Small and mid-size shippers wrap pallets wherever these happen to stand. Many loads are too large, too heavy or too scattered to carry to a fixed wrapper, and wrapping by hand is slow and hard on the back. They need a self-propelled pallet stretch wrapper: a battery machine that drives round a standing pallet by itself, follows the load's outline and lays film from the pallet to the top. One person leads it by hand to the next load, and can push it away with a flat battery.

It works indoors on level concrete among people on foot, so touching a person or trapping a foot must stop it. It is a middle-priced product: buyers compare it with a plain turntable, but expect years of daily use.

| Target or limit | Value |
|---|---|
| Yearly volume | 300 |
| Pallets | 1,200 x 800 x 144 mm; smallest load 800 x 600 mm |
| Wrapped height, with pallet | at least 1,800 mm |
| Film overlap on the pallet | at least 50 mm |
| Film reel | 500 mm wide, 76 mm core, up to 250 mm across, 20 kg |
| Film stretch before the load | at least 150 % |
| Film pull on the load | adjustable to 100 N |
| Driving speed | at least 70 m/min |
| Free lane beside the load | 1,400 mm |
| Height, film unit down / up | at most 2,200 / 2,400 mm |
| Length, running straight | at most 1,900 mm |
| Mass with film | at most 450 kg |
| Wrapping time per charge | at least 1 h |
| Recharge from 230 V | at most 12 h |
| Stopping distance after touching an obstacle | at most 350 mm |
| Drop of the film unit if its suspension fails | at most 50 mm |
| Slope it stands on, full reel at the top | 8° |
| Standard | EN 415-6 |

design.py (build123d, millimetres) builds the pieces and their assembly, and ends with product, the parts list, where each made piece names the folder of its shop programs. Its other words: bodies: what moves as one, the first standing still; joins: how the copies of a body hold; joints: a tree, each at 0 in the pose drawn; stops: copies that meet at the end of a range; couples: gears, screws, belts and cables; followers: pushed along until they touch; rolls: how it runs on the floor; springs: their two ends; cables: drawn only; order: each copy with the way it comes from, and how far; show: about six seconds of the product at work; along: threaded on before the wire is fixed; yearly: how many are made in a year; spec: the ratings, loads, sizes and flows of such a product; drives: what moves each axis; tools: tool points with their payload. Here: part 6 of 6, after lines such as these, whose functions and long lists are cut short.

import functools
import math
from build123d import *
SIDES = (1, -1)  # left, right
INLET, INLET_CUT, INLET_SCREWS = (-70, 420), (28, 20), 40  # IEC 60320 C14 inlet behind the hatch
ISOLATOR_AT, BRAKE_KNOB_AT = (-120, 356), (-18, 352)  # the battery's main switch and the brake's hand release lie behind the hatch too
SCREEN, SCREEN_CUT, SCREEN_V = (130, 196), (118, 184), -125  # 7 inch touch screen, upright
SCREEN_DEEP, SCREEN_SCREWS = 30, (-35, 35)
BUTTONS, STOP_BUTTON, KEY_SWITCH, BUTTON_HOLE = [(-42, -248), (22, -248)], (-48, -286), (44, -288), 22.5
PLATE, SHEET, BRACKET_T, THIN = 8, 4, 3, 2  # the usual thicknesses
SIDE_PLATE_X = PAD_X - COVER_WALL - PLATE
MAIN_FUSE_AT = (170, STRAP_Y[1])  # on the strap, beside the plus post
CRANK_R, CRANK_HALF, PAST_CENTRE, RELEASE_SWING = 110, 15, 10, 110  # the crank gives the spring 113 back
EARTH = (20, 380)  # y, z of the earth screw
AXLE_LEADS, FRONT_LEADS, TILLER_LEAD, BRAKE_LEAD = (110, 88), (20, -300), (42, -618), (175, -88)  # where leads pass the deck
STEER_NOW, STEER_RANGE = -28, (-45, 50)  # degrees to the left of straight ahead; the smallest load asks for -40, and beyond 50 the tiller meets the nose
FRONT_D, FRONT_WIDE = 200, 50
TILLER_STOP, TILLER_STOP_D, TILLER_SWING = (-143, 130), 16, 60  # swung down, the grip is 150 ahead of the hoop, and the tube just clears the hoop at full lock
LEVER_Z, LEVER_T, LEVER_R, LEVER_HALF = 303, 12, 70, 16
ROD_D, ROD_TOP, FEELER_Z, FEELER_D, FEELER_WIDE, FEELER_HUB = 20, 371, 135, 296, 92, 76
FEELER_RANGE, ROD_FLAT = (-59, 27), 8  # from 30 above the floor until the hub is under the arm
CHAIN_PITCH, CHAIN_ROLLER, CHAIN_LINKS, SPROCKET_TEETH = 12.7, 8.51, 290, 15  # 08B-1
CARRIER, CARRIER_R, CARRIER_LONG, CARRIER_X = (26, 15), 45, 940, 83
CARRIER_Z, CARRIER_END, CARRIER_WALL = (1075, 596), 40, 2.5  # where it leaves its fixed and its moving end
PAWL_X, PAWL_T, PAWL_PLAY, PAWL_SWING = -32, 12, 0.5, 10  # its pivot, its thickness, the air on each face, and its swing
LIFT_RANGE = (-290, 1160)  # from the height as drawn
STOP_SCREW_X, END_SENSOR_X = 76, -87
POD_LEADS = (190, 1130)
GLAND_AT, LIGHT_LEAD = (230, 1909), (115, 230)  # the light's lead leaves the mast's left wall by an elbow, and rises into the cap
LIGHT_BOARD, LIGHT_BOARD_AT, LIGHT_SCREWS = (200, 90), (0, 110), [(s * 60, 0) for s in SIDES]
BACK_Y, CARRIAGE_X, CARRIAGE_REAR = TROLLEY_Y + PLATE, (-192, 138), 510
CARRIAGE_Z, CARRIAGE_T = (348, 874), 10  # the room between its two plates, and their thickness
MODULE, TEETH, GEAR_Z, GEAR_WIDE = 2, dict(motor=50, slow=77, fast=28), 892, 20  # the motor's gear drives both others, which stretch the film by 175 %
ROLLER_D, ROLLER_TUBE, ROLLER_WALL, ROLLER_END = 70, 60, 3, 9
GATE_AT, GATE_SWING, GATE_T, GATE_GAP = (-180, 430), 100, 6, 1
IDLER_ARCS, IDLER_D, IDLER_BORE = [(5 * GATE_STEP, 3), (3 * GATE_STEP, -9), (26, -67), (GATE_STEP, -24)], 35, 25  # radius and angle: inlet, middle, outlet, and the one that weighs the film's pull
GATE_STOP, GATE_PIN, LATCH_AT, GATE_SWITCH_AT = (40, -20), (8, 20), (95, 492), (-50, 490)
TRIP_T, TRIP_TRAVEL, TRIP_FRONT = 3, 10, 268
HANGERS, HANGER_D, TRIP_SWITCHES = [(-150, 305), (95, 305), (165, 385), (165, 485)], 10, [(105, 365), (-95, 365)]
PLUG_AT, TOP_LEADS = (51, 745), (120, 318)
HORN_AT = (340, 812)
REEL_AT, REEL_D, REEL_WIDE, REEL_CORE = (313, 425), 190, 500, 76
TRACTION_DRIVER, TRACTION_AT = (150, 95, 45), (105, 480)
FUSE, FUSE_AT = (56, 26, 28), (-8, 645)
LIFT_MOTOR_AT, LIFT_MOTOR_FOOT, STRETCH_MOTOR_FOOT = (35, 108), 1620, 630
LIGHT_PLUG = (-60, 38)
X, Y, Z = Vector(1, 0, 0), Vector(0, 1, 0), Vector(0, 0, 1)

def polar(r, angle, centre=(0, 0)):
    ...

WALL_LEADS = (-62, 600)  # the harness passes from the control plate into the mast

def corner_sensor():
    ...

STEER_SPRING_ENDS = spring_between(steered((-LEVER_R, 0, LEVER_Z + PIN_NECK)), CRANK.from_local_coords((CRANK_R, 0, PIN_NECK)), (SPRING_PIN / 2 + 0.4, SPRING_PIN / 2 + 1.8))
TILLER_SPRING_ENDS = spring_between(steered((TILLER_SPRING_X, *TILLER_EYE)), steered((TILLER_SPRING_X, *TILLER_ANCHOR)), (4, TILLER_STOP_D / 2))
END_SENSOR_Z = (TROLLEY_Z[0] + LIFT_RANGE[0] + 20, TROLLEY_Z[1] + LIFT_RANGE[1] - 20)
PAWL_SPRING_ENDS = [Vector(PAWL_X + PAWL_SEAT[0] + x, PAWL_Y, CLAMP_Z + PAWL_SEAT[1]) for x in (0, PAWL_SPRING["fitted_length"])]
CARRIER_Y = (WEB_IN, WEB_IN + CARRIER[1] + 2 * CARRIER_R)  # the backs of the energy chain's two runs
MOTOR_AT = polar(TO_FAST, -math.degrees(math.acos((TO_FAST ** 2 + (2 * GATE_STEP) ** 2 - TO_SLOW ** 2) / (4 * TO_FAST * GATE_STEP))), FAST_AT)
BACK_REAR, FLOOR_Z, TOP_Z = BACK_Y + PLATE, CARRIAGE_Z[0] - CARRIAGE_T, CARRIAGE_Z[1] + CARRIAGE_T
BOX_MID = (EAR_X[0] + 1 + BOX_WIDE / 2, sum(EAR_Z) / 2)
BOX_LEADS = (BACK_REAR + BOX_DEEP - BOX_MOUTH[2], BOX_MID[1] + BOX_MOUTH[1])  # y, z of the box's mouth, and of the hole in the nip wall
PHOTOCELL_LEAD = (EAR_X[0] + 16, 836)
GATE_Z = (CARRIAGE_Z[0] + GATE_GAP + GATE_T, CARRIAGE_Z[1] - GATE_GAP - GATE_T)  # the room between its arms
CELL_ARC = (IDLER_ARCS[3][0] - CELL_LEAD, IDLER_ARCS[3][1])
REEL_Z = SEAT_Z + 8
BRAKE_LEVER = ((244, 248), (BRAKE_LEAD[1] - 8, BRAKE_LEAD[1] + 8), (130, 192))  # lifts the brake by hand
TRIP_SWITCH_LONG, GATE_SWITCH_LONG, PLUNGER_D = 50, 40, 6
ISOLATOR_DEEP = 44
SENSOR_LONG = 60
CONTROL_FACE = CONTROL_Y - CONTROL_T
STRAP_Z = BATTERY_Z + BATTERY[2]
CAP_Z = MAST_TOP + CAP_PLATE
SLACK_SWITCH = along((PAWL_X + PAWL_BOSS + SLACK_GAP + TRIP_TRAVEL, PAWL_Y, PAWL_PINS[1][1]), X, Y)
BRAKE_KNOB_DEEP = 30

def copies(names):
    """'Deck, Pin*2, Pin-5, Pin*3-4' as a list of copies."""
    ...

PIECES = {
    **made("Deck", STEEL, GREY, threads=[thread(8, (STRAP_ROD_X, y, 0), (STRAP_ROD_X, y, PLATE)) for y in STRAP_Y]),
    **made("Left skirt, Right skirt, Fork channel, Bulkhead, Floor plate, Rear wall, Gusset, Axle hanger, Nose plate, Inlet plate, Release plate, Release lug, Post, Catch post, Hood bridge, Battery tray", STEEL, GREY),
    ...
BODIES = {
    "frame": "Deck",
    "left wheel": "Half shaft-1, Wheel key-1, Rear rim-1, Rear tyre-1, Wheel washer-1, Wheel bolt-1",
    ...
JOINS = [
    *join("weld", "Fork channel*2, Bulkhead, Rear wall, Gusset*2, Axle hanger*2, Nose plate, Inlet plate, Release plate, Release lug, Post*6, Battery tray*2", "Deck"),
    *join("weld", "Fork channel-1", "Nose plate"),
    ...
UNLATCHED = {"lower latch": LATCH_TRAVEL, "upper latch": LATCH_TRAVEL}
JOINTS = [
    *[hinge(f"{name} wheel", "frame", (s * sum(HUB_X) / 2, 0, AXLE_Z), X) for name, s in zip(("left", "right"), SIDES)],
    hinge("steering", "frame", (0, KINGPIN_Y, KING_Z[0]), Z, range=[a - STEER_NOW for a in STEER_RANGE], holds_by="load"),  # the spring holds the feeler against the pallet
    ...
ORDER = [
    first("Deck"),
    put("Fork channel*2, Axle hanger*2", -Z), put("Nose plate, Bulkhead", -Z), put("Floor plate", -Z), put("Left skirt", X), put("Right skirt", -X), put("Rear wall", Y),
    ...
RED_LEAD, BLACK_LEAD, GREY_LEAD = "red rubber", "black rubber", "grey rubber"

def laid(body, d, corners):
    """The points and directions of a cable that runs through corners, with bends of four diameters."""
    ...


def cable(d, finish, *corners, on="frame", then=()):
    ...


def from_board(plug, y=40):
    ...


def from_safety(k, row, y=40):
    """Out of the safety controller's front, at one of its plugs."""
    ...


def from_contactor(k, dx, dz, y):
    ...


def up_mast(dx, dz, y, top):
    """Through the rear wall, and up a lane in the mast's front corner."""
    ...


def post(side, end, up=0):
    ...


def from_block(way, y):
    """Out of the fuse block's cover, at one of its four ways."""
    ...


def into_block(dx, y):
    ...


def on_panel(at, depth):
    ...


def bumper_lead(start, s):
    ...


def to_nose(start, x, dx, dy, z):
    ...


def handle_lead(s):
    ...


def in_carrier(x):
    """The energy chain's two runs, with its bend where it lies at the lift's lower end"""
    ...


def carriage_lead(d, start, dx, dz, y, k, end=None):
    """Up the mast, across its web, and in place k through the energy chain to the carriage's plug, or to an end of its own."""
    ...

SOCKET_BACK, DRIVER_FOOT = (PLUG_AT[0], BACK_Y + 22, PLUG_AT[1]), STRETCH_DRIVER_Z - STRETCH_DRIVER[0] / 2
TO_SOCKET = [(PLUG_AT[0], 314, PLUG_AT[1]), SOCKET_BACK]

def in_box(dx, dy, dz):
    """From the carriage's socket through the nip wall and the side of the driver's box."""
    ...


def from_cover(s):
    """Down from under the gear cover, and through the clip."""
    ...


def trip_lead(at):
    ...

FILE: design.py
# Rails
#   230 V 2 A: mains inlet, fused charger; the inlet's earth has a screw of its own in the chassis.
#   24 V: two batteries in series, a 63 A fuse beside the plus post, then the isolator. It feeds the contactors, and through the fuse block the charger (15 A, fuse 20)
#     and the control board (fuse 3, then the key switch), which passes it on to the safety controller.
#   24 V switched, two 80 A contactors in series: the traction driver (fuse 35), and through the fuse block the lift driver (fuse 25) and the stretch driver (fuse 20).
#   5 V 0.1 A: the regulator on the control board.
# Motors
#   Traction, 27 A, 60 peak: traction driver, 2 x 6 mm2 through the deck. Its brake, 1 A, hangs on the driver's brake output; the knob behind the hatch lifts it without power.
#     The brake's plus core runs through the auxiliary NO contacts of both contactors, so that it closes even while the coasting motor feeds the driver.
#     The driver speeds up at 0.3 m/s2, which keeps the steered wheels gripping with a full reel at the top, and slows at 0.8.
#     It cuts out after 3 s at its current limit, and gives 20 m/min astern and 50 when led by the tiller.
#   Lift, 18 A, 30 peak: lift driver, 2 x 2.5 mm2 up the mast. Its encoder goes to the board's "encoder" plug.
#   Stretch, 15 A, 25 peak: stretch driver on the carriage, fed by 2 x 1.5 mm2 through the energy chain and the keyed plug.
#     The board sets its speed by the load cell, to hold the film's pull, and halts the machine when the pull is lost.
# Signals, each to the board's plug of that name: corner sensor, end sensors, light, charger inhibit, both drivers' commands;
# Stop button, bumper switches, trip switches, slack-chain switch, gate switch and tiller buttons go to the safety controller, each on two tested channels and in leads that carry no supply.
#   The two trip switches are in series on each channel, linked behind the carriage's socket; they share the two test pulses with the gate switch.
#   The controller drives one contactor from each safe output, and reads their mirror contacts and the board's "run"; its signal outputs give the board "safe", "ahead" and "astern".
#   When a guard opens, all drives lose power and the brake closes within 0.04 s:
#   from 80 m/min the machine stands in 0.29 m, which the hoop leaves it. While hoop, trip plate or slack-chain switch is pressed, holding the astern button closes the contactors again,
#   to creep off the hoop or raise the lift; stop button and gate allow nothing.
INLET_TABS, ISOLATOR_BACK, FUSE_TOP = SIDE_PLATE_X + PLATE - 24, SIDE_PLATE_X + PLATE - ISOLATOR_DEEP, STRAP_Z + PLATE + FUSE[2]
FUSE_IN, FUSE_OUT = [(MAIN_FUSE_AT[0] + s * 18, MAIN_FUSE_AT[1]) for s in SIDES]
CELL_EXIT = polar(*CELL_ARC, GATE_AT)
SLACK_BACK = SLACK_SWITCH.position + X * TRIP_SWITCH_LONG
CABLES = [
    cable(9, BLACK_LEAD, post(1, -1), post(1, -1, 50), post(-1, -1, 50), post(-1, -1)),
    cable(9, RED_LEAD, post(1, 1), post(1, 1, 60), (*FUSE_IN, 550), (*FUSE_IN, FUSE_TOP)),
    cable(9, RED_LEAD, (*FUSE_OUT, FUSE_TOP), (*FUSE_OUT, 560), (FUSE_OUT[0], ISOLATOR_AT[0], 560), (FUSE_OUT[0], ISOLATOR_AT[0], ISOLATOR_AT[1] + 11), (ISOLATOR_BACK, ISOLATOR_AT[0], ISOLATOR_AT[1] + 11)),
    cable(9, RED_LEAD, (ISOLATOR_BACK, ISOLATOR_AT[0], ISOLATOR_AT[1] - 11), (110, ISOLATOR_AT[0], ISOLATOR_AT[1] - 11), (60, 12, 434), *from_contactor(0, 10, -16, 12)[::-1]),
    cable(9, RED_LEAD, (-30, 85, 478), (-30, 85, 502)),
    cable(7, RED_LEAD, (-20, 88, 558), (-20, 88, 632)),
    cable(7, RED_LEAD, (8, 88, 632), (8, 88, 560), (45, 88, 560), (45, 88, 527.5)),
    cable(9, BLACK_LEAD, post(-1, 1), post(-1, 1, 75), (62, 10, 565), (62, 75, 565), (62, 75, 527.5)),
    cable(6, RED_LEAD, *from_contactor(1, 10, 16, 8), *into_block(30, 8)),
    cable(5, RED_LEAD, *from_contactor(0, -10, -16, 28), (-66, 28, 434), (-66, 55, 572), *into_block(10, 55)),
    cable(6, BLACK_LEAD, (30, 90, 518), (8, 90, 518), (8, 24, 518), *into_block(-15, 24)),
    cable(5, RED_LEAD, *from_block(4, 25), (28, 25, 635), (28, 80, 610), (50, 80, 610)),
    cable(6, BLACK_LEAD, (140, 88, 527.5), (140, 88, 580)),
    cable(12, BLACK_LEAD, (105, 88, 432.5), (105, 88, 196), (105, -105, 196), (105, -105, 155)),
    cable(5, GREY_LEAD, *from_contactor(0, 12, 20, 28), (117, 28, 470), (117, 28, 400), (117, 88, 400), (117, 88, 178), (140, -105, 178), (230, -105, 178), (230, -105, 147)),
    cable(5, GREY_LEAD, *from_contactor(1, 0, -20, 28), *from_contactor(0, 0, 20, 28)[::-1]),
    cable(5, GREY_LEAD, (45, CONTROL_FACE - TRACTION_DRIVER[2], 510), (45, 28, 510), *from_contactor(1, 12, -20, 28)[::-1]),
    cable(5, BLACK_LEAD, (SIDE_PLATE_X + PLATE - BRAKE_KNOB_DEEP, *BRAKE_KNOB_AT), (BRAKE_LEAD[0], *BRAKE_KNOB_AT), (*BRAKE_LEAD, BRAKE_KNOB_AT[1]), (*BRAKE_LEAD, 185), (BRAKE_LEVER[0][0], BRAKE_LEAD[1], 185)),
    cable(7, BLACK_LEAD, (INLET_TABS, INLET[0] - 3, INLET[1] - 2), (200, INLET[0] - 3, INLET[1] - 2), (200, INLET[0] - 3, 290), (200, -40, 290)),
    cable(3, "#9fb529 rubber", (INLET_TABS, INLET[0] + 3, INLET[1] + 3), (241, INLET[0] + 3, INLET[1] + 3), (245, EARTH[0], EARTH[1] + 22), (SIDE_PLATE_X - 2, EARTH[0], EARTH[1] + 22), (SIDE_PLATE_X - 2, EARTH[0], EARTH[1] + 4)),
    cable(7, BLACK_LEAD, *from_block(1, 5), (-180, 5, 290), (37, 5, 290)),
    cable(4, BLACK_LEAD, *from_block(2, 45), *from_board("supply", 45)[::-1]),
    cable(5, GREY_LEAD, *from_board("safety"), *from_safety(2.5, 1)[::-1]),
    *[cable(4, GREY_LEAD, *from_safety(4 - 0.5 * k, 1, 34 - 14 * k), *from_contactor(k, -12, 8, 34 - 14 * k)[::-1]) for k in (0, 1)],
    cable(5, GREY_LEAD, *from_board("traction", 18), (60, 18, 400), (60, 85, 400), (60, 85, 432.5)),
    cable(5, GREY_LEAD, *from_board("lift", 0), (80, 0, 552), (80, 88, 552), (80, 88, 580)),
    cable(4, GREY_LEAD, *from_board("charger"), (10, 45, 400), (10, 50, 295), (37, 50, 295)),
    *[bumper_lead(from_safety(3.5 + s / 2, -1), s) for s in SIDES],
    cable(4, GREY_LEAD, *to_nose(from_board("corner"), 12, 0, 3, 215), (48, corner_sensor()[1] + 12, 215), (*corner_sensor(), 215), (*corner_sensor(), LEVER_Z - 2 - SENSOR_LONG)),
    handle_lead(1), handle_lead(-1),
    cable(8, BLACK_LEAD, (70, 88, 650), (70, 88, 682), (0, 0, 660), (-52, -10, 600), *up_mast(10, 0, 165, 1680)[1:], (-20, 148, 1680), (3, 124.5, 1680)),
    cable(4, GREY_LEAD, *from_board("encoder"), *up_mast(10, -10, 148, 1635), (13, 122, 1635)),
    cable(4, GREY_LEAD, *from_board("low end"), *up_mast(-4, -4, 150, END_SENSOR_Z[0]), (END_SENSOR_X, 175, END_SENSOR_Z[0]), (END_SENSOR_X, 204, END_SENSOR_Z[0])),
    cable(4, GREY_LEAD, *from_board("high end"), *up_mast(2, 2, 170, 1780), (END_SENSOR_X, 175, 1810), (END_SENSOR_X, 175, END_SENSOR_Z[1]), (END_SENSOR_X, 204, END_SENSOR_Z[1])),
    cable(3, GREY_LEAD, *from_board("light"), *up_mast(-13, 0, 162, 1200), (-30, 135, 1200), (94, 135, 1200), (94, 160, 1260), (94, 160, GLAND_AT[1]), (84, *GLAND_AT), (*LIGHT_LEAD, GLAND_AT[1]), (*LIGHT_LEAD, CAP_Z + 12),
          (LIGHT_PLUG[0], LIGHT_BOARD_AT[1] + LIGHT_PLUG[1], CAP_Z + 12)),
    cable(6, GREY_LEAD, *from_board("pod"), *up_mast(0, 11, 155, POD_LEADS[1] + 5), (-10, 145, 1135), (65, 145, 1135), (65, POD_LEADS[0], 1135), (130, POD_LEADS[0], 1135), on_panel((41, SCREEN_V - 20), 70), on_panel((41, SCREEN_V - 20), SCREEN_DEEP + THIN)),
    cable(4, GREY_LEAD, *from_safety(1, 1, 20), *up_mast(-9, 9, 150, POD_LEADS[1] - 5), (65, 145, 1125), (65, POD_LEADS[0], 1125), (125, POD_LEADS[0], 1125), on_panel(STOP_BUTTON, 75), on_panel(STOP_BUTTON, 47)),
    cable(3, GREY_LEAD, *from_board("supply", 34), *up_mast(8, 10, 158, 1112), (57, 152, 1130), (57, POD_LEADS[0] + 7, 1130), (125, POD_LEADS[0] + 7, 1130), on_panel(KEY_SWITCH, 72), on_panel(KEY_SWITCH, 44)),
    *[cable(2, colour, on_panel((u + du, v), 44), on_panel((u + du, v), 62), on_panel((u + du, SCREEN_V - 80), 62), on_panel((u + du, SCREEN_V - 80), SCREEN_DEEP))
      for u, v in BUTTONS for du, colour in ((-4, RED_LEAD), (4, BLACK_LEAD))],
    {"d": CARRIER[1], "finish": "black plastic", "through": [["frame", [CARRIER_X, CARRIER_Y[0] + CARRIER[1] / 2, CARRIER_Z[0]], [0, 0, -1]], *in_carrier(CARRIER_X)]},
    carriage_lead(6, [*from_block(3, -20), (WALL_LEADS[0], -20, WALL_LEADS[1] - 11)], 0, -11, 160, 0),
    carriage_lead(5, from_board("carriage"), -9, -9, 172, -1),
    carriage_lead(5, from_safety(1.7, 1, 12), -5, 3, 164, 1),
    carriage_lead(3, from_safety(0.4, 1, 28), -13, -4, 156, -2, [SLACK_BACK + (-2, 0, 42), SLACK_BACK + X * 16, SLACK_BACK]),
    cable(7, BLACK_LEAD, *in_box(20, 0, -5), (BOX_MID[0] + 20, BOX_LEADS[0], DRIVER_FOOT), on="carriage"),
    cable(6, BLACK_LEAD, (BOX_MID[0] - 10, 309, DRIVER_FOOT), (BOX_MID[0] - 10, 309, 800), (-100, 309, 800), (-105, 330, 590), (*MOTOR_AT, 590), (*MOTOR_AT, STRETCH_MOTOR_FOOT), on="carriage"),
    cable(3, GREY_LEAD, *in_box(PHOTOCELL_LEAD[0] - BOX_MID[0], -5, 4), (PHOTOCELL_LEAD[0], 300, PHOTOCELL_LEAD[1]), (PHOTOCELL_LEAD[0], BACK_Y - 11, PHOTOCELL_LEAD[1]), (PHOTOCELL_LEAD[0], BACK_Y - 11, 814), on="carriage"),
    cable(3, GREY_LEAD, *TO_SOCKET[::-1], (127, 314, PLUG_AT[1]), (127, HORN_AT[0], PLUG_AT[1] + 10), (127, HORN_AT[0], HORN_AT[1] - 25), on="carriage"),
    *[trip_lead(at) for at in TRIP_SWITCHES],
    cable(2.5, GREY_LEAD, (*GATE_SWITCH_AT, CARRIAGE_Z[1] + GATE_SWITCH_LONG), (*GATE_SWITCH_AT, 935), (*TOP_LEADS, 935), *from_cover(1), on="carriage"),
    cable(2.5, GREY_LEAD, (*CELL_EXIT, GATE_Z[1]), (*CELL_EXIT, TOP_Z + 12), on="gate", then=laid("carriage", 2.5, [(-150, 385, 925), (-150, 292, 900), (100, 292, 900), *from_cover(-1)])),
]


def travelled(way):
    """The machine drives so far along a pallet's side; its idle wheels turn with it."""
    turn = lambda d: round(math.degrees(2 * way / d))
    return {"roll": way, "left front wheel": turn(FRONT_D), "right front wheel": turn(FRONT_D), "feeler wheel": -turn(FEELER_D)}


def fed(motor):
    """The stretch motor turns so far; the film turns the reel and the idlers."""
    before, after = (motor * TEETH["motor"] / TEETH[name] * ROLLER_D for name in ("slow", "fast"))
    return {"stretch motor": -motor, "reel": round(before / REEL_D), **{f"idler {k}": -round(film / IDLER_D) for k, film in enumerate((before, (before + after) / 2, after, after), 1)}}


product = {
    "name": "Self-propelled pallet stretch wrapper",
    "yearly": 300,
    "pieces": PIECES,
    "bodies": {name: copies(names) for name, names in BODIES.items()},
    "joins": JOINS,
    "joints": JOINTS,
    "stops": [{"joint": joint, "at": at, "between": copies(pair)} for joint, at, pair in (
        ("steering", STEER_RANGE[0] - STEER_NOW, "Steering peg, Nose plate"), ("steering", STEER_RANGE[1] - STEER_NOW, "Steering peg, Nose plate"),
        ("tiller", 0, "Tiller lug, Cross bar-1"), ("tiller", TILLER_SWING, "Tiller lug, Cross bar-1"),
        ("feeler height", FEELER_RANGE[0], "Feeler rod, Clamp screw"), ("feeler height", FEELER_RANGE[1], "Feeler rod, Clamp screw"),
        ("release", 0, "Release crank, Post-7"), ("release", RELEASE_SWING, "Release crank, Post-8"),
        ("lift", LIFT_RANGE[0], "Slider-1, Stop screw-1"), ("lift", LIFT_RANGE[1], "Slider-2, Stop screw-3"),
        ("pawl", 0, "Pawl, Pawl pin-2"), ("pawl", PAWL_SWING, "Pawl, Pawl pin-2"),
        ("trip plate", 0, "Hanger pin-1, Carriage floor"), ("trip plate", TRIP_TRAVEL, "Trip plate, Carriage floor"),
        ("gate", 0, "Gate stop, Carriage floor"), ("gate", GATE_SWING, "Gate stop, Carriage floor"))],
    "followers": [*[{"joint": f"{name} trip plunger", "between": copies(f"Trip plunger-{k}, Trip plate"), "toward": -1} for k, name in enumerate(("left", "right"), 1)],
                  {"joint": "slack plunger", "between": copies("Slack plunger, Pawl"), "toward": -1},
                  {"joint": "damper rod", "between": copies("Damper cap, Tiller lug"), "toward": 1}],
    "couples": [
        {"follows": "drive sprocket", "drive": "lift", "ratio": -360 / SPROCKET_TEETH / CHAIN_PITCH, "between": copies("Drive sprocket, Jaw comb"), "belt": "Chain-1"},
        {"follows": "idler sprocket", "drive": "drive sprocket", "between": copies("Idler sprocket, Drive sprocket"), "belt": "Chain-1"},
        *[{"follows": f"{name} roller", "drive": "stretch motor", "ratio": -TEETH["motor"] / TEETH[name], "between": copies(f"{name.title()} gear, Motor gear")} for name in ("slow", "fast")]],
    "springs": [{"copy": "Steering spring-1", "from": ["steering", list(STEER_SPRING_ENDS[0])], "to": ["release", list(STEER_SPRING_ENDS[1])]},
                {"copy": "Tiller spring-1", "from": ["tiller", list(TILLER_SPRING_ENDS[0])], "to": ["steering", list(TILLER_SPRING_ENDS[1])]},
                {"copy": "Pawl spring-1", "from": ["pawl", list(PAWL_SPRING_ENDS[0])], "to": ["carriage", list(PAWL_SPRING_ENDS[1])]}],
    "drives": [
        {"joint": "left wheel", "by": copies("Transaxle, Half shaft-1"), "rated": 19, "peak": 45, "speed": 610, "brake": True},
        {"joint": "right wheel", "by": copies("Transaxle, Half shaft-2"), "rated": 19, "peak": 45, "speed": 610, "brake": True, "with": "left wheel"},
        {"joint": "lift", "by": copies("Lift gearmotor, Lift shaft"), "rated": 1500, "peak": 2500, "speed": 83, "brake": True},
        {"joint": "stretch motor", "by": copies("Stretch gearmotor, Stretch shaft"), "rated": 8, "peak": 16, "speed": 1800}],
    "tools": [{"on": "Reel seat-1", "at": [*REEL_AT, REEL_Z + REEL_WIDE / 2], "payload_kg": 20}],
    "rolls": {"along": list(-Y), "wheels": [["left wheel", "Rear tyre-1"], ["right wheel", "Rear tyre-2"]]},
    "cables": CABLES,
    "order": ORDER,
    "show": [{"move": {"steering": -STEER_NOW, "lift": LIFT_RANGE[0]}, "seconds": 1},
             {"move": {**travelled(700), "lift": 500, **fed(900)}, "light": True, "seconds": 2, "steady": True},
             {"move": {**travelled(1200), "lift": LIFT_RANGE[1], **fed(1500)}, "seconds": 2, "steady": True},
             {"move": {"steering": 0, "lift": 0, **fed(2000)}, "seconds": 1.5},
             {"move": UNLATCHED, "seconds": 0.3},
             {"move": {"gate": GATE_SWING, "release": RELEASE_SWING, "tiller": TILLER_SWING}, "seconds": 1}],
    "spec": {"grams": 370000, "volts": 24, "watts": 1150},
}
